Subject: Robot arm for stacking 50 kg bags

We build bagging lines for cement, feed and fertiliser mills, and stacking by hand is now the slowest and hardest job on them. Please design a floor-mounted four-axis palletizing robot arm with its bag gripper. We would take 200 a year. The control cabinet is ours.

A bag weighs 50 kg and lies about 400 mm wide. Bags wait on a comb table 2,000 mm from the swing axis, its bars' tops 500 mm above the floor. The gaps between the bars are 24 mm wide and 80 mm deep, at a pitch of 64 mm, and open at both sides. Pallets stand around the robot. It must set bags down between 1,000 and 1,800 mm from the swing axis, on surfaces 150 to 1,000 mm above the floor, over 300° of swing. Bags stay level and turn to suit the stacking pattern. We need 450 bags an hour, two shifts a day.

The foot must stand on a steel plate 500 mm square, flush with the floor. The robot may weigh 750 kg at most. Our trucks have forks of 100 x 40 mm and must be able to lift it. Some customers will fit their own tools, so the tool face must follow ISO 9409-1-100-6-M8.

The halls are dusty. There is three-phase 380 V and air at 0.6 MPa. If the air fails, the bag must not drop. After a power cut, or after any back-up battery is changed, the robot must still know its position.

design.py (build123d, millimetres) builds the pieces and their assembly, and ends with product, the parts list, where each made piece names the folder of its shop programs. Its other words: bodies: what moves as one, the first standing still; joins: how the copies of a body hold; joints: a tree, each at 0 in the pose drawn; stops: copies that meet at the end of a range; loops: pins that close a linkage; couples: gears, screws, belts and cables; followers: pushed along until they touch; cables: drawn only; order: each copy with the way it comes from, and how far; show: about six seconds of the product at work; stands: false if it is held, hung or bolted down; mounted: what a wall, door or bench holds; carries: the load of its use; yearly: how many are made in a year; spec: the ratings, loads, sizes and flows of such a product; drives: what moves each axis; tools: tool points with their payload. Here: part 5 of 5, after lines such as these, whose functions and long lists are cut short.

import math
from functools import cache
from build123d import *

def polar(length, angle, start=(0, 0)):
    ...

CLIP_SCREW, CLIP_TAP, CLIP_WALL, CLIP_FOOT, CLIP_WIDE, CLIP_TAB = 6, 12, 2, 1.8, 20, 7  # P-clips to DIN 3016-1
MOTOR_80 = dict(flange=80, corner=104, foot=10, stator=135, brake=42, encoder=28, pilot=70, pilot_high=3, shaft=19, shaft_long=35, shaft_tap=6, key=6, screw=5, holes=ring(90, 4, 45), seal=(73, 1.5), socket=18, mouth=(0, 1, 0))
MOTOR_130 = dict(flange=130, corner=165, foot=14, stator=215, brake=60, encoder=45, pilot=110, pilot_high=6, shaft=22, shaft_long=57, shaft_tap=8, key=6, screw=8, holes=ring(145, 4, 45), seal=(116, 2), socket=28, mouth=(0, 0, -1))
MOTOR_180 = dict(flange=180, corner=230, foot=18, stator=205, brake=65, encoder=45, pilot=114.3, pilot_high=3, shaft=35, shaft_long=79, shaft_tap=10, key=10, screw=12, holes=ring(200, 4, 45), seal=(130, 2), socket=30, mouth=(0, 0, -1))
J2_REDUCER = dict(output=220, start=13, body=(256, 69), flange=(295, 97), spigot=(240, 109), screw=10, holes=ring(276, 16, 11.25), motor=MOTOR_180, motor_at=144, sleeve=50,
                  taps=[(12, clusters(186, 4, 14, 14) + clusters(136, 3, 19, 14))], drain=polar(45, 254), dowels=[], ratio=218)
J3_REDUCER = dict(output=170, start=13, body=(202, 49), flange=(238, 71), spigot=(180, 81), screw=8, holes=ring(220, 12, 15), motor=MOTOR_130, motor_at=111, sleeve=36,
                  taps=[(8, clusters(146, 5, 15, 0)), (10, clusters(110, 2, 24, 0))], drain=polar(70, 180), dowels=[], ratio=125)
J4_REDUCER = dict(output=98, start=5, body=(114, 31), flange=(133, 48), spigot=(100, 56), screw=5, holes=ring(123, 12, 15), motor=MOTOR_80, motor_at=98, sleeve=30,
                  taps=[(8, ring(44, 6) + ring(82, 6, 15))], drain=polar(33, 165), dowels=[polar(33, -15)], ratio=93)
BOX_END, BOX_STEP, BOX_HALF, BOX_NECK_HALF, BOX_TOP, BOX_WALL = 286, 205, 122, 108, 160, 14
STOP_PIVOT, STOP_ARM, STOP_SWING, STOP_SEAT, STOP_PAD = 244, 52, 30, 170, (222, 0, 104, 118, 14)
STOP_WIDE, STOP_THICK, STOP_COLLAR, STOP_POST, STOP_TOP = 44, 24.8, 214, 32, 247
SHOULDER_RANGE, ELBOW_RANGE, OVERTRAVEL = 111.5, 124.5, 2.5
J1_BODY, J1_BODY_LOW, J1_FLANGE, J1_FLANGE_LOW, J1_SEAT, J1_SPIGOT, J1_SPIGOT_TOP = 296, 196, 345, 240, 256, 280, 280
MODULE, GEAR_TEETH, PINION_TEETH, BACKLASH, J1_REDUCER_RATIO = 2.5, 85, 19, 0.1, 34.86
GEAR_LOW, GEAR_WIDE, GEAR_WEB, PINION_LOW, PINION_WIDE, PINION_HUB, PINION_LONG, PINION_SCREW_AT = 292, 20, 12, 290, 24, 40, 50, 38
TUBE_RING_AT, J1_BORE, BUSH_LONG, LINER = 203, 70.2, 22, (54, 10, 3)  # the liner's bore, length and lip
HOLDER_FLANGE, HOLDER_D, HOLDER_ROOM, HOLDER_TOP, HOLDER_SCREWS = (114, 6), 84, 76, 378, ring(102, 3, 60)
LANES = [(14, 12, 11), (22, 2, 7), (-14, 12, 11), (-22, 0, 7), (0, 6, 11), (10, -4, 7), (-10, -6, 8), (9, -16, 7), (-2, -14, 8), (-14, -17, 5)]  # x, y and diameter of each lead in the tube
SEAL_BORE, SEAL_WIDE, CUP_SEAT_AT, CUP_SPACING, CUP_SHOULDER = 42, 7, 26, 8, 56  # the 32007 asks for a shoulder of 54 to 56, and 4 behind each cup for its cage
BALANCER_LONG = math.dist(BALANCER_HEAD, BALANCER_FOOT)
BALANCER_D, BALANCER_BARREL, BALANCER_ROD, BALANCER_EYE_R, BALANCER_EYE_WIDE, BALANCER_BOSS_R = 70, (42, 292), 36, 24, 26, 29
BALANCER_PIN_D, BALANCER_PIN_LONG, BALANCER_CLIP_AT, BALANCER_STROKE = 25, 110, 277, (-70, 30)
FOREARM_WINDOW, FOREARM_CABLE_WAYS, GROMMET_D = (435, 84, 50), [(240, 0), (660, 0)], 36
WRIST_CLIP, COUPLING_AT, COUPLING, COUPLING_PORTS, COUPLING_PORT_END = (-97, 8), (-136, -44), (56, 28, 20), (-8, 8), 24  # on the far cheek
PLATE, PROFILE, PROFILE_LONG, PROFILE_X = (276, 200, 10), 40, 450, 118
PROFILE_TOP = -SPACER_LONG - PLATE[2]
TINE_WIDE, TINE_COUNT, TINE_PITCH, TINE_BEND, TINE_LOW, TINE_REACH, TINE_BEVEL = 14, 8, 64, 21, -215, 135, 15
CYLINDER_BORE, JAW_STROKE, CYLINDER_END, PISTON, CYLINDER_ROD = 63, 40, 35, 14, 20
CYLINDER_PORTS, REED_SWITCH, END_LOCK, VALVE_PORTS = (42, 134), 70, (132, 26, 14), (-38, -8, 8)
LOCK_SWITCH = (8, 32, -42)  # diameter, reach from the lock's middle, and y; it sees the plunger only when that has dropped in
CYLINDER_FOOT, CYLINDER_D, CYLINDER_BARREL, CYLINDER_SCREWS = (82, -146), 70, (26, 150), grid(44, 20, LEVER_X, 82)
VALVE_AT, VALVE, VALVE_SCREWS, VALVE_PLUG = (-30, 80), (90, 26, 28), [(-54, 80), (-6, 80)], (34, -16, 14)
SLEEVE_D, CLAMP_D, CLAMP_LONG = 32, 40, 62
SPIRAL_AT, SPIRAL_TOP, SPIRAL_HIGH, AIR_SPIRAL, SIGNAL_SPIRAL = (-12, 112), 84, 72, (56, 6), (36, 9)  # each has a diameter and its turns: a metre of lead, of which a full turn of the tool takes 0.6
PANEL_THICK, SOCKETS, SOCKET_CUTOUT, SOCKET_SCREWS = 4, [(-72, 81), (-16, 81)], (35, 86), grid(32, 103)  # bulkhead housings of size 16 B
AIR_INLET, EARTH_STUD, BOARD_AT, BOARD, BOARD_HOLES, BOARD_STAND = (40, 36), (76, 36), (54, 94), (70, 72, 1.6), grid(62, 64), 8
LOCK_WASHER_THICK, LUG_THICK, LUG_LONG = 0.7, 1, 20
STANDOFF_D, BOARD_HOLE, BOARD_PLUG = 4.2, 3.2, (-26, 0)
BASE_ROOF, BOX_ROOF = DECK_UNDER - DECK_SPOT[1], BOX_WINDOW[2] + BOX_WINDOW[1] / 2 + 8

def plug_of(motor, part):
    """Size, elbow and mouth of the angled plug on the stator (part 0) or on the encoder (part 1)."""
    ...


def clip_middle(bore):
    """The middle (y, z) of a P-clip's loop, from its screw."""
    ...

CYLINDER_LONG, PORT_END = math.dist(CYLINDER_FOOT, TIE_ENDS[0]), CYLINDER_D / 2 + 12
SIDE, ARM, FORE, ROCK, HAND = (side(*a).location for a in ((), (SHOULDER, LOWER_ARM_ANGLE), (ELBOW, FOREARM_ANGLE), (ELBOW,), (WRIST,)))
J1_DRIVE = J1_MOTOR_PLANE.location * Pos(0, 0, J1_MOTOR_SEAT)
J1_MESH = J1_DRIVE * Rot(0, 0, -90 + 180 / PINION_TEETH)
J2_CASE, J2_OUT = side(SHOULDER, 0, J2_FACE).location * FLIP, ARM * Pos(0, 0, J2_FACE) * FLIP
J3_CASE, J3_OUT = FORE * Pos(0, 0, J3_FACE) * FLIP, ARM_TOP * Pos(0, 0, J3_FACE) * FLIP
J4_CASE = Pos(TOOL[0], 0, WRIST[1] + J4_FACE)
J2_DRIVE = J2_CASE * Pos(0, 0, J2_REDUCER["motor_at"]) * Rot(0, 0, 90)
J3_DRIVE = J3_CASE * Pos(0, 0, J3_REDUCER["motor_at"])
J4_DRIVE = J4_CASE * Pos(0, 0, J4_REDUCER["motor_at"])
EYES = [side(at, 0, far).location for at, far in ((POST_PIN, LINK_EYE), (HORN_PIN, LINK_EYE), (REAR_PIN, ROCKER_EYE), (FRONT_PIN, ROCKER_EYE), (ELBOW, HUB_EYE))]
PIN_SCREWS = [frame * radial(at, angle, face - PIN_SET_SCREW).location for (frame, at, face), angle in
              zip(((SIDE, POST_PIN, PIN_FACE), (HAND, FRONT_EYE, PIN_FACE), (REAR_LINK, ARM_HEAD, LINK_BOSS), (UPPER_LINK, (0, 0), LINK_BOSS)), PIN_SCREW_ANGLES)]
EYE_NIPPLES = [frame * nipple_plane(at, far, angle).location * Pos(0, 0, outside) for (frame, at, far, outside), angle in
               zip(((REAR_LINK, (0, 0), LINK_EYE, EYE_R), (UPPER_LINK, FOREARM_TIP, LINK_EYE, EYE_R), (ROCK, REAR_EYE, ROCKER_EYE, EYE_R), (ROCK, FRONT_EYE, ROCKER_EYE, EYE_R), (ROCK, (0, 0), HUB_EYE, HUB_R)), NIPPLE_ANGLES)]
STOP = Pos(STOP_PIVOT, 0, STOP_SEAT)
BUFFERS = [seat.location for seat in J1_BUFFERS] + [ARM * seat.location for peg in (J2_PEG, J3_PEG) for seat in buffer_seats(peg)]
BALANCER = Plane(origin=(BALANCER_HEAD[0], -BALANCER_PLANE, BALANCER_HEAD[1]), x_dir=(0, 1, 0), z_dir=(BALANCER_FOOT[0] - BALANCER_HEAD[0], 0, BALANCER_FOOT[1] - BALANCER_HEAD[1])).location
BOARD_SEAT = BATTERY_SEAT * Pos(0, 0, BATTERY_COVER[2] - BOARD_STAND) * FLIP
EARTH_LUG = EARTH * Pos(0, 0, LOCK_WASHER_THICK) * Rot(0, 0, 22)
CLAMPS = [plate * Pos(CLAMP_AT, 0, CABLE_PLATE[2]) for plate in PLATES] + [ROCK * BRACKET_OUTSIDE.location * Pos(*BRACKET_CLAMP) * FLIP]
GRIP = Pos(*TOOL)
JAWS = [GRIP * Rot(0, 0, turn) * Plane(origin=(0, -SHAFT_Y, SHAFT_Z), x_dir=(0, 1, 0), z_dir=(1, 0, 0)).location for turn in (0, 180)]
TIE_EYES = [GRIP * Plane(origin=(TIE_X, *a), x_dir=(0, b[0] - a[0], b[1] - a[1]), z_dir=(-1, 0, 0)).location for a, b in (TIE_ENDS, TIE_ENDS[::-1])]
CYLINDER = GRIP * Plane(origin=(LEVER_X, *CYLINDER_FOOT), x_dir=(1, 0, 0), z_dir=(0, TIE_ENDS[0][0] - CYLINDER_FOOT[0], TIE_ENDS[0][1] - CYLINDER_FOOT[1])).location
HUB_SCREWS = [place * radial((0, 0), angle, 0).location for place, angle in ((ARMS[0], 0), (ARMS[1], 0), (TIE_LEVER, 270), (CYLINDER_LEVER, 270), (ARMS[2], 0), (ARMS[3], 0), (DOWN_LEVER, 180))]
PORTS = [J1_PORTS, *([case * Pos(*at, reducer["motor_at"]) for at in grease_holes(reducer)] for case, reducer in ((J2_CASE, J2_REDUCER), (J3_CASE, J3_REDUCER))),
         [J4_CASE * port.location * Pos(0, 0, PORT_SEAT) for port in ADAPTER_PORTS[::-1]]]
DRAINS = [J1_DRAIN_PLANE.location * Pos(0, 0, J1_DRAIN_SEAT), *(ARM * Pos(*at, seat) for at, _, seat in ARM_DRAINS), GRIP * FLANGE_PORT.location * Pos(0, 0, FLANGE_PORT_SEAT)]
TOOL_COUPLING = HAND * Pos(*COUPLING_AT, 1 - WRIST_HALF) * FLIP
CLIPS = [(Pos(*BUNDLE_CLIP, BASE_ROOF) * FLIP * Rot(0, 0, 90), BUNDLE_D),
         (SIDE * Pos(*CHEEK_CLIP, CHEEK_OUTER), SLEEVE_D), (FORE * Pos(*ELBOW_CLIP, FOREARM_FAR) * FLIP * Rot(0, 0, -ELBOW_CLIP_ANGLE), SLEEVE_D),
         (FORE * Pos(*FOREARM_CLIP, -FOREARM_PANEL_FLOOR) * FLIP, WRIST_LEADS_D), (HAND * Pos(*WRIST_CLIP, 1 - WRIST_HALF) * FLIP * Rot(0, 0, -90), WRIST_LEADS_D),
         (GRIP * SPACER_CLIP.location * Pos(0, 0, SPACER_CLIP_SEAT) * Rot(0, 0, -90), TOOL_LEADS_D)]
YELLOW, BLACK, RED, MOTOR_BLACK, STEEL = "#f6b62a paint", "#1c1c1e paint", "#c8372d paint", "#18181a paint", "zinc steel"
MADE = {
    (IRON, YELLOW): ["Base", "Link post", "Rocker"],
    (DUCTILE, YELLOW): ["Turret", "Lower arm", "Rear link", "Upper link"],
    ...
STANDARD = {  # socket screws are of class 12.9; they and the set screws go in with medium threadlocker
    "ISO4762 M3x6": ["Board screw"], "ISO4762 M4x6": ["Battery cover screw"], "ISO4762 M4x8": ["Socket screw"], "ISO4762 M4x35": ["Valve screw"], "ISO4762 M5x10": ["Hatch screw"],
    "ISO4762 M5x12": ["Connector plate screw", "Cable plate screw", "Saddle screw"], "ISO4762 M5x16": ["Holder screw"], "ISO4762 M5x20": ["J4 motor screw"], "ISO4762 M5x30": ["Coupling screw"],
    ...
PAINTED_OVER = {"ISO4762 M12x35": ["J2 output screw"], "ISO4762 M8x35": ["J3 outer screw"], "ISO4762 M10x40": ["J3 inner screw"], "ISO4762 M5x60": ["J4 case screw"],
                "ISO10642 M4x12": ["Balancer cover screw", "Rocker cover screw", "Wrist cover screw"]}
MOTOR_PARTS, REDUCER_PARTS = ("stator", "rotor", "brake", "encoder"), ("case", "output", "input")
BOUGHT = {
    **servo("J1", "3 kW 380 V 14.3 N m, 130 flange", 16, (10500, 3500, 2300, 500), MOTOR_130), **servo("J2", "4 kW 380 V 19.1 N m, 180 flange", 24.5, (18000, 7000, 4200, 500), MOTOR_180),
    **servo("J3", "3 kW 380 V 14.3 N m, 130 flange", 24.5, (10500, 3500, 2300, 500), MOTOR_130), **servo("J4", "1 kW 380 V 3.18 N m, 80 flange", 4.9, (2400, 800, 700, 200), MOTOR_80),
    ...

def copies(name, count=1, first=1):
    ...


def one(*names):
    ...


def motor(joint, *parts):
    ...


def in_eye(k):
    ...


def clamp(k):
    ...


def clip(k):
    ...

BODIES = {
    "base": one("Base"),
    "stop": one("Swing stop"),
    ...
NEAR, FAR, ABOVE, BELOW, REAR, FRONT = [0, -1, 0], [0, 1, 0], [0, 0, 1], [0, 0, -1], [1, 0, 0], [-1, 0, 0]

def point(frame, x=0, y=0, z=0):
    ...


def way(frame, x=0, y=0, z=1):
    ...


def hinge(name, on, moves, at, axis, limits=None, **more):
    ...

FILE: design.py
# Each range is the controller's; a buffer stands about 3 degrees beyond each end of J1, J2 and J3.
# Shoulder and elbow also limit each other: the controller keeps the forearm between 25 above and 80 below level, so that no parallelogram folds flat.
JOINTS = [
    hinge("swing", "base", "turret", [0, 0, J1_SEAT], ABOVE, [-175, 175]),
    hinge("swing stop", "base", "stop", point(STOP, z=STOP_THICK / 2), ABOVE, [-STOP_SWING, STOP_SWING]),
    hinge("shoulder", "turret", "lower arm", point(J2_CASE), NEAR, [0, SHOULDER_RANGE], after={"elbow": 46}),
    hinge("elbow", "lower arm", "forearm", point(J3_CASE), FAR, [0, ELBOW_RANGE], after={"shoulder": 72}),
    hinge("wrist pivot", "forearm", "wrist", point(HAND), NEAR),
    hinge("tool", "wrist", "gripper", point(J4_CASE), ABOVE, [-360, 360], after={"shoulder": 32, "elbow": 46}),
    hinge("rear link foot", "turret", "rear link", point(EYES[0], z=CUP_SEAT_AT), NEAR),
    hinge("rocker hub", "lower arm", "rocker", point(EYES[4], z=CUP_SEAT_AT), NEAR),
    hinge("upper link head", "rocker", "upper link", point(EYES[3], z=CUP_SEAT_AT), NEAR),
    hinge("balancer eye", "lower arm", "balancer", point(BALANCER), NEAR),
    {"name": "balancer stroke", "type": "slide", "on": "balancer", "moves": "balancer rod", "at": point(BALANCER, z=BALANCER_BARREL[1] - 25), "axis": way(BALANCER), "range": list(BALANCER_STROKE)},
    hinge("J1 gear", "turret", "J1 gear", [0, 0, GEAR_LOW], ABOVE),
    hinge("J1 rotor", "turret", "J1 rotor", point(J1_DRIVE), ABOVE),
    hinge("J2 rotor", "turret", "J2 rotor", point(J2_DRIVE), NEAR),
    hinge("J3 rotor", "forearm", "J3 rotor", point(J3_DRIVE), FAR),
    hinge("J4 rotor", "wrist", "J4 rotor", point(J4_DRIVE), ABOVE),
    hinge("near jaw", "gripper", "near jaw", point(JAWS[0]), FRONT),
    hinge("far jaw", "gripper", "far jaw", point(JAWS[1]), REAR),
    hinge("tie eye", "near jaw", "tie", point(TIE_EYES[0]), REAR),
    hinge("cylinder eye", "gripper", "cylinder", point(CYLINDER), REAR),
    {"name": "jaws", "type": "slide", "on": "cylinder", "moves": "cylinder rod", "at": point(CYLINDER, z=CYLINDER_BARREL[1] - 11), "axis": way(CYLINDER, z=-1), "range": [0, JAW_STROKE]},
]
LOOPS = [{"between": pair, "at": at, "axis": axis} for pair, at, axis in (
    (["rear link", "rocker"], point(EYES[2], z=CUP_SEAT_AT), NEAR), (["upper link", "wrist"], point(EYES[1], z=CUP_SEAT_AT), NEAR),
    (["balancer rod", "turret"], point(BALANCER, z=BALANCER_LONG), NEAR), (["tie", "far jaw"], point(TIE_EYES[1]), REAR), (["cylinder rod", "near jaw"], point(CYLINDER, z=CYLINDER_LONG), REAR))]
FOLLOWERS = [{"joint": "swing stop", "between": one("Swing stop", "Turret"), "pushed": True}]
STOPS = [{"joint": "swing stop", "at": at, "between": ["Swing stop-1", buffer]} for at, buffer in zip((STOP_SWING, -STOP_SWING), copies("Buffer", 2))]
COUPLES = [
    {"follows": "J1 gear", "drive": "swing", "ratio": -J1_REDUCER_RATIO, "between": one("J1 reducer input", "J1 reducer output"), "unit": True},
    {"follows": "J1 rotor", "drive": "J1 gear", "ratio": -GEAR_TEETH / PINION_TEETH, "between": one("Pinion", "Centre gear")},
    *[{"follows": f"{joint} rotor", "drive": drive, "ratio": sign * reducer["ratio"], "between": one(f"{joint} reducer input", f"{joint} reducer output"), "unit": True}
      for joint, drive, sign, reducer in (("J2", "shoulder", 1, J2_REDUCER), ("J3", "elbow", -1, J3_REDUCER), ("J4", "tool", 1, J4_REDUCER))],
]
JOINS = [
    *[[a, b, "press"] for a, b in (("Cable tube-1", "Base-1"), ("Cable bush-1", "Cable holder-1"), ("Tube seal-1", "Turret-1"), ("Wrist shaft-1", "Wrist housing-1"))],
    *[[pin, "Turret-1", "press"] for pin in copies("Post dowel", 2)], *[[stand, "Battery cover-1", "press"] for stand in copies("Standoff", 4)],
    ["Flange dowel-1", "J4 reducer output-1", "press"], ["Tool dowel-1", "Tool flange-1", "press"], *[[pin, "Gripper plate-1", "press"] for pin in copies("Plate dowel", 2)],
    *[[liner, "Cable tube-1", "press"] for liner in copies("Tube liner", 2)],
    *[[f"Link pin-{k}", f"{holder}-1", "press"] for k, holder in enumerate(("Link post", "Wrist housing", "Rear link", "Upper link"), 1)],
    *[[part, f"{eye}-1", "press"] for k, eye in enumerate(("Rear link", "Upper link", "Rocker", "Rocker", "Rocker"), 1) for part in in_eye(k)],
    *[[part, "Forearm-1", "press"] for part in copies("Lip seal", 2, 6) + copies("Bearing cup", 2, 11)],
    *[[grommet, "Forearm-1", "press"] for grommet in copies("Grommet", 2)], *[[f"Clevis clip-{k}", f"Clevis pin-{k}", "snap"] for k in (1, 2)],
    *[[f"Pocket tube-{k}", f"Pocket plate-{k}", "weld"] for k in (1, 2)],  # MAG fillets along both edges
    ["Balancer boot-1", "Balancer barrel-1", "press"], ["Boot clip-1", "Balancer boot-1", "clamp"],
    *[[f"Saddle-{k}", f"Clamp sleeve-{(k + 1) // 2}", "clamp"] for k in range(1, 7)],
]


def put(names, side=None, travel=60, **more):
    return {"put": one(names) if isinstance(names, str) and names[0] != "@" else [names] if isinstance(names, str) else names, **({"from": side, "travel": travel} if side else {}), **more}


def group(name, *steps):
    return {"group": name, "steps": list(steps)}


def reducer(joint, parts=REDUCER_PARTS[:2]):
    return one(*[f"{joint} reducer {part}" for part in parts])


def drive(joint, side):
    """The input gear is bolted to the motor's shaft on the bench, and goes into the reducer with the motor."""
    return group(f"{joint} motor", put(motor(joint)), put(f"{joint} reducer input", side, 110), put(f"{joint} input screw", side, 50))


def ports(k):
    return [put([f"{name}-{k}"], way(place), 30) for name, place in zip(("Grease nipple", "Drain plug"), PORTS[k - 1])]


def fit_buffers(*numbers):
    return [put([f"Buffer-{k}"], way(BUFFERS[k - 1]), 16) for k in numbers]


def fit_clip(k):
    return [put([part], way(CLIPS[k - 1][0]), 30) for part in clip(k)]


def bearing(k):
    return [f"Bearing cup-{k}", f"Bearing cone-{k}"]


def fill_eye(k):
    """Both cups, and the inner cone, which the seal then keeps in."""
    return [put(bearing(2 * k - 1), FAR), put([f"Lip seal-{k}"], FAR, 30), put([f"Bearing cup-{2 * k}"], NEAR), put([f"Grease nipple-{4 + k}"], way(EYE_NIPPLES[k - 1]), 30)]


def set_pin(k):
    return [put([f"Link pin-{k}"], NEAR), put([f"Pin set screw-{k}"], way(PIN_SCREWS[k - 1]), 40)]

def end_screw(k):
    """Washer and shim ride in on the screw."""
    return [group(f"end {k}", put([f"Pin screw-{k}"]), put([f"End washer-{k}"], FAR, 40), put([f"Pivot shim-{k}"], FAR, 40)), put(f"@end {k}", NEAR)]


def close_eye(k):
    """The outer cone slides on once the eye is on its pin."""
    return [put([f"Bearing cone-{2 * k}"], NEAR), *end_screw(k), *([put([f"Pivot cap-{k}"], NEAR, 30)] if k < 5 else [])]


def fit_clamp(k):
    sleeve, *rest = clamp(k)
    return [put(part, way(CLAMPS[k - 1])) for part in ([sleeve], rest[:2], rest[2:])]


def fit_hub(name, key, screw, side):
    return [put([f"Key-{key}"], ABOVE, 20), put([name], side, 200), put([f"Hub set screw-{screw}"], way(HUB_SCREWS[screw - 1]), 25)]


def pin_clevis(k):
    return [put([f"Clevis pin-{k}"], FRONT, 50), put([f"Clevis clip-{k}"], BELOW, 24)]


def fit_jaw(k):
    """Pillow blocks, swing arms, rails and tines of one jaw."""
    ends, inside, outside = (way(JAWS[k - 1], z=-1), way(JAWS[k - 1])), way(JAWS[k - 1], 1, 0, 0), way(JAWS[k - 1], -1, 0, 0)
    steps = []
    for n, end, key, screw in zip((2 * k - 1, 2 * k), ends, ((1, 4), (5, 7))[k - 1], ((1, 2), (5, 6))[k - 1]):
        steps += [put([f"Pillow block-{n}", f"Pillow block insert-{n}"], end, 100), put([f"Collar set screw-{n}"], BELOW, 25), *fit_hub(f"Swing arm-{n}", key, screw, end)]
    return steps + [put(copies("Tine rail", 2, 2 * k - 1), inside, 40), put(copies("Rail screw", 4, 4 * k - 3), outside, 40),
                    put(copies("Tine", TINE_COUNT, TINE_COUNT * (k - 1) + 1), BELOW, 150), put(copies("Tine screw", 2 * TINE_COUNT, 2 * TINE_COUNT * (k - 1) + 1), inside, 150)]


ORDER = [
    put("Base"), put("Cable tube", ABOVE), put("Tube O ring", ABOVE, 170), put("Drain O ring", ABOVE, 30), put(["Drain plug-5"], FAR, 30),
    *fit_buffers(1, 2), put("Swing stop", ABOVE), put("Stop screw", ABOVE, 100),
    group("J1 reducer", put(reducer("J1", REDUCER_PARTS)), put("J1 O ring", ABOVE), put("Centre gear", ABOVE), put(copies("Centre gear screw", 6), ABOVE)),
    group("turret", put("Turret"), put("@J1 reducer", BELOW, 120), put(copies("J1 case screw", 16), BELOW, 100)),
    put("@turret", ABOVE, 200), put(copies("J1 output screw", 12), BELOW, 220), put("Tube seal", ABOVE, 40), *ports(1),
    put("Tube liner", BELOW, 190), put(["Tube liner-2"], ABOVE, 30), put("Cable holder", ABOVE, 40), put(copies("Holder screw", 3), ABOVE), put("Cable bush", ABOVE, 40), *fit_clip(1),
    group("J1 motor", put(motor("J1")), put("Pinion", BELOW), put("Pinion set screw", way(J1_MESH, 0, 1, 0), 30)),
    put("J1 flange O ring", ABOVE, 200), put("@J1 motor", ABOVE, 480), put(copies("J1 motor screw", 4), ABOVE, 450),
    put(reducer("J2"), FAR, 200), put("J2 O ring", FAR), put("J2 motor plate", FAR, 100), put(copies("J2 case screw", 16), FAR, 120), *ports(2),
    put("J2 flange O ring", FAR, 30), drive("J2", NEAR), put("@J2 motor", FAR, 140), put(copies("J2 motor screw", 4), FAR, 360),
    group("lower arm", put("Lower arm"), *fit_buffers(3, 4, 5, 6), put(copies("Drain O ring", 2, 2), FAR, 30), put(copies("Drain plug", 2, 6), NEAR, 30)),
    put("@lower arm", path=[[0, -8, 0], [-250, 0, 400]]), put(copies("J2 output screw", 21), NEAR, 300),
    # the gas spring is pinned in empty, when its rod slides by hand; it is charged last, and is bled before a pin is drawn
    group("balancer", put(one("Balancer barrel", "Balancer rod")), put("Balancer boot", way(BALANCER), 260), put("Boot clip", way(BALANCER), 260)),
    put("@balancer", path=[[-38, 0, -70], [-650, 0, 0]]), put("Balancer pin", NEAR, 130), put("Balancer cover", NEAR, 30), put(copies("Balancer cover screw", 6), NEAR, 30),
    put(["Balancer pin-2"], NEAR, 150), put("Balancer set screw", REAR),
    group("post", put("Link post"), *set_pin(1)), put(copies("Post dowel", 2), ABOVE, 40), put("@post", ABOVE, 40), put(copies("Post screw", 3), ABOVE, 300),
    group("forearm", put("Forearm"), put(bearing(11), NEAR), put(["Lip seal-6"], NEAR, 30), put(bearing(12), FAR), put(["Lip seal-7"], FAR, 30),
          put(copies("Grommet", 2), FAR, 30), put(reducer("J3"), FAR, 140), put("J3 O ring", FAR, 80), put("J3 motor plate", FAR, 100), put(copies("J3 case screw", 12), FAR, 120), *ports(3),
          put("J3 flange O ring", FAR, 30), drive("J3", NEAR), put("@J3 motor", FAR, 120), put(copies("J3 motor screw", 4), FAR, 360)),
    put("@forearm", FAR, 100), put(copies("J3 outer screw", 15), NEAR, 140), put(copies("J3 inner screw", 6), NEAR, 140), put("Rocker journal", NEAR, 100), put(copies("Journal screw", 6), NEAR, 140),
    group("wrist", put("Wrist housing"), put("J4 adapter", BELOW), group("J4 reducer", put(reducer("J4")), put("J4 O ring", ABOVE)), put("@J4 reducer", BELOW, 80), put(copies("J4 case screw", 12), BELOW, 110), *ports(4),
          put("J4 flange O ring", ABOVE, 320), drive("J4", BELOW), put("@J4 motor", ABOVE, 390), put(copies("J4 motor screw", 4), ABOVE, 330),
          put("Flange dowel", BELOW, 30), group("flange", put("Tool flange"), put(["Drain O ring-4"], ABOVE, 20), put("Flange plug", way(DRAINS[3]), 30), put("Tool dowel", BELOW, 30)),
          put("@flange", BELOW, 30), put(copies("Flange screw", 12), BELOW), *set_pin(2), put("Tool coupling", FAR, 30), put(copies("Coupling screw", 2), FAR, 50), *fit_clip(5)),
    # forked plates fill the gaps beside the forearm's tip while the shaft is pressed in, so that the cheeks don't bend
    put("@wrist", FRONT, 200), put("Wrist shaft", FAR, 160), put("Wrist spacer", NEAR), *end_screw(6),
    *[step for k, side, lid in ((1, NEAR, "Wrist cover"), (2, FAR, "Nipple cover"))
      for step in (put([f"Wrist shim-{k}"], side, 30), put(lid, side, 30), put(copies("Wrist cover screw", 4, 4 * k - 3), side, 30))],
    put(["Grease nipple-10"], FAR, 30), *fit_clip(3), *fit_clip(4),
    group("rear link", put("Rear link"), *fill_eye(1), *set_pin(3)), put("@rear link", NEAR, 120), *close_eye(1),
    group("upper link", put("Upper link"), *fill_eye(2), *set_pin(4)), put("@upper link", NEAR, 120), *close_eye(2),
    group("rocker", put("Rocker"), *fill_eye(3), *fill_eye(4), *fill_eye(5)), put("@rocker", NEAR, 100), *close_eye(3), *close_eye(4), *close_eye(5),
    put("Rocker cover", NEAR, 30), put(copies("Rocker cover screw", 6), NEAR, 30), put("Rocker bracket", NEAR, 160), put(copies("Bracket screw", 2), NEAR, 30),
    put("Arm hatch", NEAR, 30), put(copies("Hatch screw", 4), NEAR, 30), put(copies("Cable plate", 2), NEAR, 30), put(copies("Cable plate screw", 4), NEAR, 30), *fit_clamp(1), *fit_clamp(2), *fit_clamp(3),
    put(copies("Saddle nut", 4), FRONT, 20), *fit_clip(2),
    *[step for k, side in ((1, NEAR), (2, FAR)) for step in (group(f"pocket {k}", put([f"Pocket plate-{k}"]), put([f"Pocket tube-{k}"], side, 30)), put(f"@pocket {k}", side, 40), put(copies("Pocket screw", 4, 4 * k - 3), side, 160))],
    put("Cable guard", NEAR, 40), put(copies("Guard screw", 2), path=[[0, -18, 0], [0, 0, 80]]),
    group("connector plate", put("Connector plate"), put(one("Power socket", "Signal socket"), REAR, 40),
          put(copies("Socket screw", 8), REAR, 30), put("Air inlet", REAR, 40), put("Air inlet nut", FRONT, 30), put("Earth screw", REAR, 30),
          *[put(f"Earth {part}", FRONT, 30) for part in ("washer", "lug", "nut")]),
    put("@connector plate", REAR), put(copies("Connector plate screw", 6), REAR, 30),
    group("battery cover", put("Battery cover"), put(copies("Standoff", 4), REAR, 20), put("Battery board", FRONT, 30), put(copies("Board screw", 4), FRONT, 30)),
    put("@battery cover", REAR), put(copies("Battery cover screw", 4), REAR, 30),
    group("tie", put("Tie rod"), *[put(parts, way(TIE_EYES[k - 1], -1, 0, 0), 30) for k in (1, 2) for parts in ([f"Tie nut-{k}"], [f"Rod end-{k}", f"Rod end ball-{k}"])]),
    group("near jaw", put("Jaw shaft"), *fit_hub("Cylinder lever-1", 3, 4, REAR), *fit_hub("Tie lever-1", 2, 3, FRONT),
          put("@tie", ABOVE), put("Rod end screw", FRONT, 35), *fit_jaw(1)),
    group("far jaw", put(["Jaw shaft-2"]), *fit_hub("Down lever-1", 6, 7, FRONT), *fit_jaw(2)),
    group("gripper", put("Gripper plate"), put(copies("Plate dowel", 2), ABOVE, 30), put("Gripper spacer", ABOVE, 30),
          put("Spacer screw", path=[[0, 0, 22], [40, 0, 0]]), put(copies("Spacer screw", 5, 2), ABOVE, 100), put("Valve", BELOW, 30), put(copies("Valve screw", 2), BELOW),
          group("profiles", put(copies("Frame profile", 2)), put(copies("Frame nut", 8) + copies("Block nut", 8), NEAR, PROFILE_LONG + 20)), put("@profiles", BELOW, 30), put(copies("Frame screw", 8), ABOVE, 40),
          put(copies("Block packer", 4), BELOW, 30), put("@near jaw", BELOW, 120), put("@far jaw", path=[[0, 0, -10], [0, 200, 0]]), put(["Rod end screw-2"], FRONT, 160),
          *[put([f"{part}-{k}" for k in numbers], path=path) for part in ("Block washer", "Block screw")
            for numbers, path in (((2, 4, 5, 7), [[0, 0, -280]]), ((1, 3), [[0, 0, -34], [0, -60, 0]]), ((6, 8), [[0, 0, -34], [0, 60, 0]]))]),
    put("@gripper", BELOW, 40), put(copies("Gripper screw", 6), BELOW, 420), *fit_clip(6),
    group("cylinder", put(one("Cylinder barrel", "Cylinder rod")), put("Clevis foot", ABOVE), *pin_clevis(1)),  # it lies under two of the gripper's screws, and swings clear of them once its rod's pin is out
    put("@cylinder", path=[[0, 42, 0], [0, 0, -130]]), put(copies("Clevis foot screw", 4), ABOVE, 40), *pin_clevis(2),
]


def stop(body, at, heading=None):
    return (body, Vector(*at), heading and Vector(*heading).normalized())


def headed(stops):
    """The stops of a cable, each with its heading: the one given, or else from the stop before to the stop after."""
    toward = lambda k: ((stops[min(k + 1, len(stops) - 1)][1] - stops[k][1]).normalized() if k < len(stops) - 1 else Vector()) + ((stops[k][1] - stops[k - 1][1]).normalized() if k else Vector())
    return [(body, at, heading or toward(k).normalized()) for k, (body, at, heading) in enumerate(stops)]


def cable(diameter, *stops, finish="black rubber"):
    return {"d": diameter, "finish": finish, "through": [[body, list(at), list(heading)] for body, at, heading in headed(stops)]}


def into_plug(body, frame, servo_motor, part):
    return stop(body, point(frame, *plug_of(servo_motor, part)[2]), way(frame, *(-v for v in servo_motor["mouth"])))


def through_clamp(body, k, sign=1):
    return [stop(body, point(CLAMPS[k], sign * x, 0, CLAMP_D / 2), way(CLAMPS[k], sign, 0, 0)) for x in (-CLAMP_LONG / 2, CLAMP_LONG / 2)]


def through_clip(body, k, sign=1):
    place, bore = CLIPS[k - 1]
    return [stop(body, point(place, sign * x, *clip_middle(bore)), way(place, sign, 0, 0)) for x in (-CLIP_WIDE / 2, CLIP_WIDE / 2)]


def beside(middle, offset):
    """A lead's stops beside the middle line of its bundle; the offset is carried round the bends."""
    stops, offset, before = [], Vector(offset), middle[0][2]
    for body, at, heading in middle:
        if before.cross(heading).length > 1e-6:
            offset = offset.rotate(Axis((0, 0, 0), before.cross(heading)), before.get_angle(heading))
        stops.append((body, at + offset, heading))
        before = heading
    return stops


# From the bush on the turret down the tube and once round the base to its clip: a metre, which twists 175 degrees at most
BASE_LOOP = headed([
    stop("turret", (0, 0, HOLDER_TOP + 3), BELOW), stop("turret", (0, 0, HOLDER_TOP - BUSH_LONG), BELOW), stop("base", (0, 0, BASE_ROOF - 8), BELOW), stop("base", (58, -8, 64), (0.85, -0.4, -0.3)),
    stop("base", (72, -88, 46), (-0.6, -0.8, 0)), stop("base", (-80, -80, 44), (-1, 1, 0)), stop("base", (-80, 80, 58), (1, 1, 0.2)), stop("base", (48, 80, 110), (0.75, -0.6, 0.2)),
    *through_clip("base", 1), stop("base", (138, -62, 104), (1, 0, -0.15))])

# The sleeve bows out 0.66 m long before the rocker and loops 0.93 m long behind it, so that in no pose it bends on less than 3.5 diameters
SLEEVE = headed([
    *through_clip("turret", 2, -1), stop("turret", (-115, -220, 386), FRONT), stop("turret", (-210, -220, 490), ABOVE), stop("lower arm", (-150, -200, 662), (0.55, 0.1, 0.83)),
    *through_clamp("lower arm", 0), *through_clamp("lower arm", 1, -1), stop("lower arm", (264, -192, 1319), (0.65, -0.3, 0.7)), stop("rocker", (288, -259, 1431), (-0.2, -0.5, 0.85)),
    stop("rocker", (248, -296, 1537), (-0.35, -0.1, 0.95)), stop("rocker", (230, -264, 1679), (0.05, 0.5, 0.85)), *through_clamp("rocker", 2, -1),
    stop("rocker", (267, 100, 1809), (0.3, 0.9, 0.3)), stop("rocker", (362, 249, 1796), (0.6, 0.55, -0.6)), stop("rocker", (409, 242, 1635), (-0.2, -0.55, -0.8)),
    stop("forearm", point(FORE, -22, -86, -125), way(FORE, 0.8, 0, 0.6)), *through_clip("forearm", 3)])

# Across the wrist's pivot the four leads bow out to the far side between two clips
WRIST_LOOP = headed([
    *through_clip("forearm", 4), stop("forearm", point(FORE, 835, -15, -105)), stop("wrist", point(HAND, 10, -5, -160), (-1, 0, -0.5)), stop("wrist", point(HAND, -60, -40, -115), (-0.55, -0.83, 0)), *through_clip("wrist", 5)])


def lead(lane, start, *stops, **look):
    """A cable from the inner side of the connector plate, round the base, up the J1 tube and through its hole in the bush, and then on by its stops."""
    x, y, diameter = LANES[lane]
    rising = [(body, at, -heading) for body, at, heading in beside(BASE_LOOP, (x, y, 0))[::-1]]
    return cable(diameter, stop("base", (BOX_END - start[2], *start[:2]), FRONT), *rising, *stops, **look)


def lead_to_the_elbow(lane, start, across, deep, *stops, **look):
    (x, y, _), sleeved = LANES[lane], beside(SLEEVE, (0, -deep, across))
    mouth = sleeved[0][1]
    return lead(lane, start, stop("turret", (x, y - 40, 420), NEAR), stop("turret", (x, mouth.Y + 40, mouth.Z), NEAR), *sleeved, *stops, **look)


def to_the_wrist(dx, dy):
    """From the elbow's clip in at the first grommet, over the window, out at the second and across the wrist's pivot."""
    (first, _), (second, _) = FOREARM_CABLE_WAYS
    return [stop("forearm", point(FORE, first - 34 + dx, dy - 20, -76)), stop("forearm", point(FORE, first + dx, dy, -42), NEAR), stop("forearm", point(FORE, first + 45, dy - 8, -dx), way(FORE, 1, -0.2, 0)),
            stop("forearm", point(FORE, FOREARM_WINDOW[0], dy - 46, -dx), way(FORE, 1, 0, 0)), stop("forearm", point(FORE, second - 45, dy, -dx), way(FORE, 1, 0, 0)), stop("forearm", point(FORE, second - dx, dy, -42), FAR),
            stop("forearm", point(FORE, second + 30, dy - 4, -72 - dx), way(FORE, 1, 0, 0)), *beside(WRIST_LOOP, way(FORE, 0, 0.75 * dy, -0.75 * dx))]


def at_coupling(port, end):
    """The upper (end 1) or lower (end -1) mouth of a port of the tool coupling."""
    return stop("wrist", point(TOOL_COUPLING, COUPLING_PORTS[port], -end * COUPLING_PORT_END, COUPLING[2] / 2), BELOW)


def spiral(port, size, aside):
    """A spiral lead that hangs behind the wrist, from the coupling to the clip on the spacer. As the tool turns it stretches and wraps round the flange"""
    diameter, turns = size
    quarters = 4 * turns + 2
    coils = [stop("wrist", point(GRIP, *polar(diameter / 2, 90 * k, SPIRAL_AT), SPIRAL_TOP - SPIRAL_HIGH * k / quarters), (*polar(math.pi * diameter / 4, 90 * k + 90), -SPIRAL_HIGH / quarters)) for k in range(quarters + 1)]
    tail = headed([stop("gripper", point(GRIP, -78, 60, -12), (-0.3, -0.9, -0.3)), stop("gripper", point(GRIP, -54, 30, -27), (1, -0.1, -0.1)), *through_clip("gripper", 6, -1)])
    return [at_coupling(port, -1), *coils, *beside(tail, (0, 0, aside))]


POWER, SIGNAL = ([(at[0] + dy, at[1] + dz, 18 - PANEL_THICK) for dy, dz in ((7, 22), (7, 6), (-7, -10), (-7, -24), (7, -22))] for at in SOCKETS)
VALVE_UNDER = PROFILE_TOP - VALVE[2] - 12

# Supply, all from the cabinet through the two sockets at the base's rear. The cabinet has the breaker and each rail's fuse; its two-channel safety relay takes the drives' torque off and drops the brakes.
#   Servo drives 1 to 4, 3 x 380 V: J1 and J3 8 A (24 A peak) and J2 11 A (33 A peak) on 4 x 2.5 mm2, J4 2.5 A (7.5 A peak) on 4 x 1 mm2; power socket, 40 A a pole.
#   Brake outputs 1 to 4, 24 V, 1.2 A each: one pair in each motor's power cable.
#   Encoder inputs 1 to 4, 5 V, 0.2 A each: shielded cables from the signal socket; their back-up cores get 3.6 V from the battery board, through a diode for each cell and 220 ohms.
#   I/O board, 24 V, 0.5 A: the valve's two coils, on the tool cable from the signal socket, through the tool coupling and a spiral lead; the cylinder's reed switch and the switch on its lock plug into the valve.
#   Air, 0.6 MPa: inlet union, 8 mm tube, tool coupling, spiral tube, valve, cylinder. Earth: power socket to the lug on the earth screw, and a core in each motor's power cable.
CABLES = [
    cable(SLEEVE_D, *SLEEVE),
    lead(0, POWER[0], stop("turret", (54, 9, 422), REAR), stop("turret", (90, 8, 428)), into_plug("turret", J1_DRIVE, MOTOR_130, 0)),
    lead(1, SIGNAL[0], stop("turret", (52, 6, 406), REAR), stop("turret", (105, 9, 406)), stop("turret", (144, 49, 460), ABOVE), into_plug("turret", J1_DRIVE, MOTOR_130, 1)),
    lead(2, POWER[1], stop("turret", (-52, 6, 419), FRONT), stop("turret", (-125, 4, 384), (-1, 0, -0.3)), stop("turret", (-166, 50, 372), FAR), stop("turret", (-168, 130, 378)), into_plug("turret", J2_DRIVE, MOTOR_180, 0)),
    lead(3, SIGNAL[1], stop("turret", (-50, -6, 406), FRONT), stop("turret", (-130, -8, 374), (-1, 0, -0.2)), stop("turret", (-181, 50, 372), FAR), stop("turret", (-184, 130, 378)), stop("turret", (-200, 320, 474), FAR), into_plug("turret", J2_DRIVE, MOTOR_180, 1)),
    lead_to_the_elbow(4, POWER[2], 0, 9, stop("forearm", point(FORE, 205, -5, -112), FAR), stop("forearm", point(FORE, 140, 22, -158), way(FORE, -1, 0.1, 0)), into_plug("forearm", J3_DRIVE, MOTOR_130, 0)),
    lead_to_the_elbow(5, SIGNAL[2], 9, 4, stop("forearm", point(FORE, 200, -25, -112), FAR), stop("forearm", point(FORE, 90, -8, -230)), into_plug("forearm", J3_DRIVE, MOTOR_130, 1)),
    lead_to_the_elbow(6, POWER[3], -9.5, 3, *to_the_wrist(6, -6), stop("wrist", point(HAND, -98, 56, -70)), into_plug("wrist", J4_DRIVE, MOTOR_80, 0)),
    lead_to_the_elbow(7, SIGNAL[3], 8, -6, *to_the_wrist(-6, -6), stop("wrist", point(HAND, -78, 100, -84)), into_plug("wrist", J4_DRIVE, MOTOR_80, 1)),
    lead_to_the_elbow(8, (*AIR_INLET, 16), -6, -8, *to_the_wrist(6, 6), stop("wrist", point(HAND, -110, 56, -90), FRONT), at_coupling(0, 1), finish="white plastic"),
    lead_to_the_elbow(9, SIGNAL[4], 2, -11, *to_the_wrist(-6, 6), stop("wrist", point(HAND, -104, 42, -84), FRONT), at_coupling(1, 1)),
    cable(8, *spiral(0, AIR_SPIRAL, 2.6), stop("gripper", point(GRIP, 50, 66, -16), REAR), stop("gripper", point(GRIP, 125, 62, -25), (1, 0, -0.35)), stop("gripper", point(GRIP, 190, 70, -100), BELOW),
          stop("gripper", point(GRIP, 135, 108, -150), FRONT), stop("gripper", point(GRIP, VALVE_AT[0] + VALVE_PORTS[0] + 40, 108, VALVE_UNDER - 42), FRONT),
          stop("gripper", point(GRIP, VALVE_AT[0] + VALVE_PORTS[0], VALVE_AT[1], VALVE_UNDER), ABOVE), finish="white plastic"),
    cable(5, *spiral(1, SIGNAL_SPIRAL, -4.2), stop("gripper", point(GRIP, VALVE_AT[0] + VALVE_PLUG[0] + 8, 90, -42)), stop("gripper", point(GRIP, VALVE_AT[0] + VALVE_PLUG[0], 130, -76), BELOW),
          stop("gripper", point(GRIP, VALVE_AT[0] + VALVE_PLUG[0], VALVE_AT[1] + VALVE[1] / 2 + VALVE_PLUG[2], PROFILE_TOP + VALVE_PLUG[1]), NEAR)),
    *[cable(6, stop("gripper", point(GRIP, VALVE_AT[0] + port, VALVE_AT[1], VALVE_UNDER), BELOW), stop("cylinder", point(CYLINDER, -PORT_END, 0, z), REAR), finish="white plastic")
      for port, z in zip(VALVE_PORTS[:0:-1], CYLINDER_PORTS)],
    *[cable(3, stop("gripper", point(GRIP, VALVE_AT[0] + x, VALVE_AT[1] - VALVE[1] / 2, PROFILE_TOP + VALVE_PLUG[1]), NEAR), *ends) for x, ends in (
        (14, [stop("cylinder", point(CYLINDER, -CYLINDER_D / 2 - 5, 0, REED_SWITCH), REAR)]),
        (4, [stop("cylinder", point(CYLINDER, -52, 0, 104)), stop("cylinder", point(CYLINDER, -LOCK_SWITCH[1], LOCK_SWITCH[2], END_LOCK[0]), REAR)]))],
    cable(4, stop("base", point(BOARD_SEAT, *BOARD_PLUG, 8), FRONT), stop("base", (BOX_END - 90, 50, 110), FRONT), stop("base", (BOX_END - 110, 25, 110), NEAR),
          stop("base", (BOX_END - 14, SOCKETS[1][0] + 7, SOCKETS[1][1] + 36), REAR)),  # with a loop that lets the cover come out
    cable(4, stop("base", (BOX_END - 14, SOCKETS[0][0] - 7, SOCKETS[0][1] + 22), FRONT), stop("base", (BOX_END - 40, -20, 52), FAR), stop("base", (BOX_END - 22, 26, 50), (0.6, 0.8, 0)), stop("base", point(EARTH_LUG, -LUG_LONG, 0, 2.5), way(EARTH_LUG, 1, 0, 0)), finish="green plastic"),
]

product = {
    "name": "Four-axis palletizing robot with bag gripper",
    "yearly": 200,
    "pieces": {
        **{name: {"folder": name.lower().replace(" ", "_"), "material": material, "finish": finish} for (material, finish), names in MADE.items() for name in names},
        **{name: {"bought": size, "finish": "blackened steel"} for size, names in STANDARD.items() for name in names},
        **{name: {"bought": size, "finish": YELLOW} for size, names in PAINTED_OVER.items() for name in names},
        **BOUGHT,
    },
    "bodies": BODIES, "joins": JOINS, "joints": JOINTS, "loops": LOOPS, "couples": COUPLES, "followers": FOLLOWERS, "stops": STOPS, "cables": CABLES, "order": ORDER,
    "drives": [  # motor torque x ratio x 0.8; the peaks are the reducers' limits; speeds at 3,000 rpm; the cylinder at 0.6 MPa
        {"joint": "swing", "by": motor("J1", "stator", "rotor"), "rated": 1784, "peak": 4900, "speed": 115, "brake": True},
        {"joint": "shoulder", "by": motor("J2", "stator", "rotor"), "rated": 3329, "peak": 9310, "speed": 83, "brake": True},
        {"joint": "elbow", "by": motor("J3", "stator", "rotor"), "rated": 1430, "peak": 4000, "speed": 144, "brake": True},
        {"joint": "tool", "by": motor("J4", "stator", "rotor"), "rated": 236, "peak": 612, "speed": 194, "brake": True},
        {"joint": "jaws", "by": one("Cylinder barrel", "Cylinder rod"), "rated": 1680, "peak": 1870, "speed": 150},
    ],
    "tools": [{"on": "Gripper plate-1", "at": point(GRIP, z=-300), "payload_kg": 50}],
    "carries": [{"on": copies("Tine", 2 * TINE_COUNT), "newtons": 490}],
    "show": [
        {"move": {"shoulder": 62, "elbow": 34, "jaws": JAW_STROKE}, "seconds": 1.4}, {"move": {"jaws": 0}, "seconds": 0.4}, {"move": {"shoulder": 30, "elbow": 40}, "seconds": 0.8},
        {"move": {"swing": 100, "tool": -90}, "seconds": 1.4}, {"move": {"shoulder": 78, "elbow": 66}, "seconds": 0.9}, {"move": {"jaws": JAW_STROKE}, "seconds": 0.4},
        {"move": {"swing": 0, "shoulder": 0, "elbow": 0, "tool": 0, "jaws": 0}, "seconds": 1.6},
    ],
    "stands": False, "mounted": one("Base"),
    "spec": {"grams": 644000,
             "volts": 380, "watts": 11000, "mates": [["Tool flange-1", "PCD 100"]]},
}
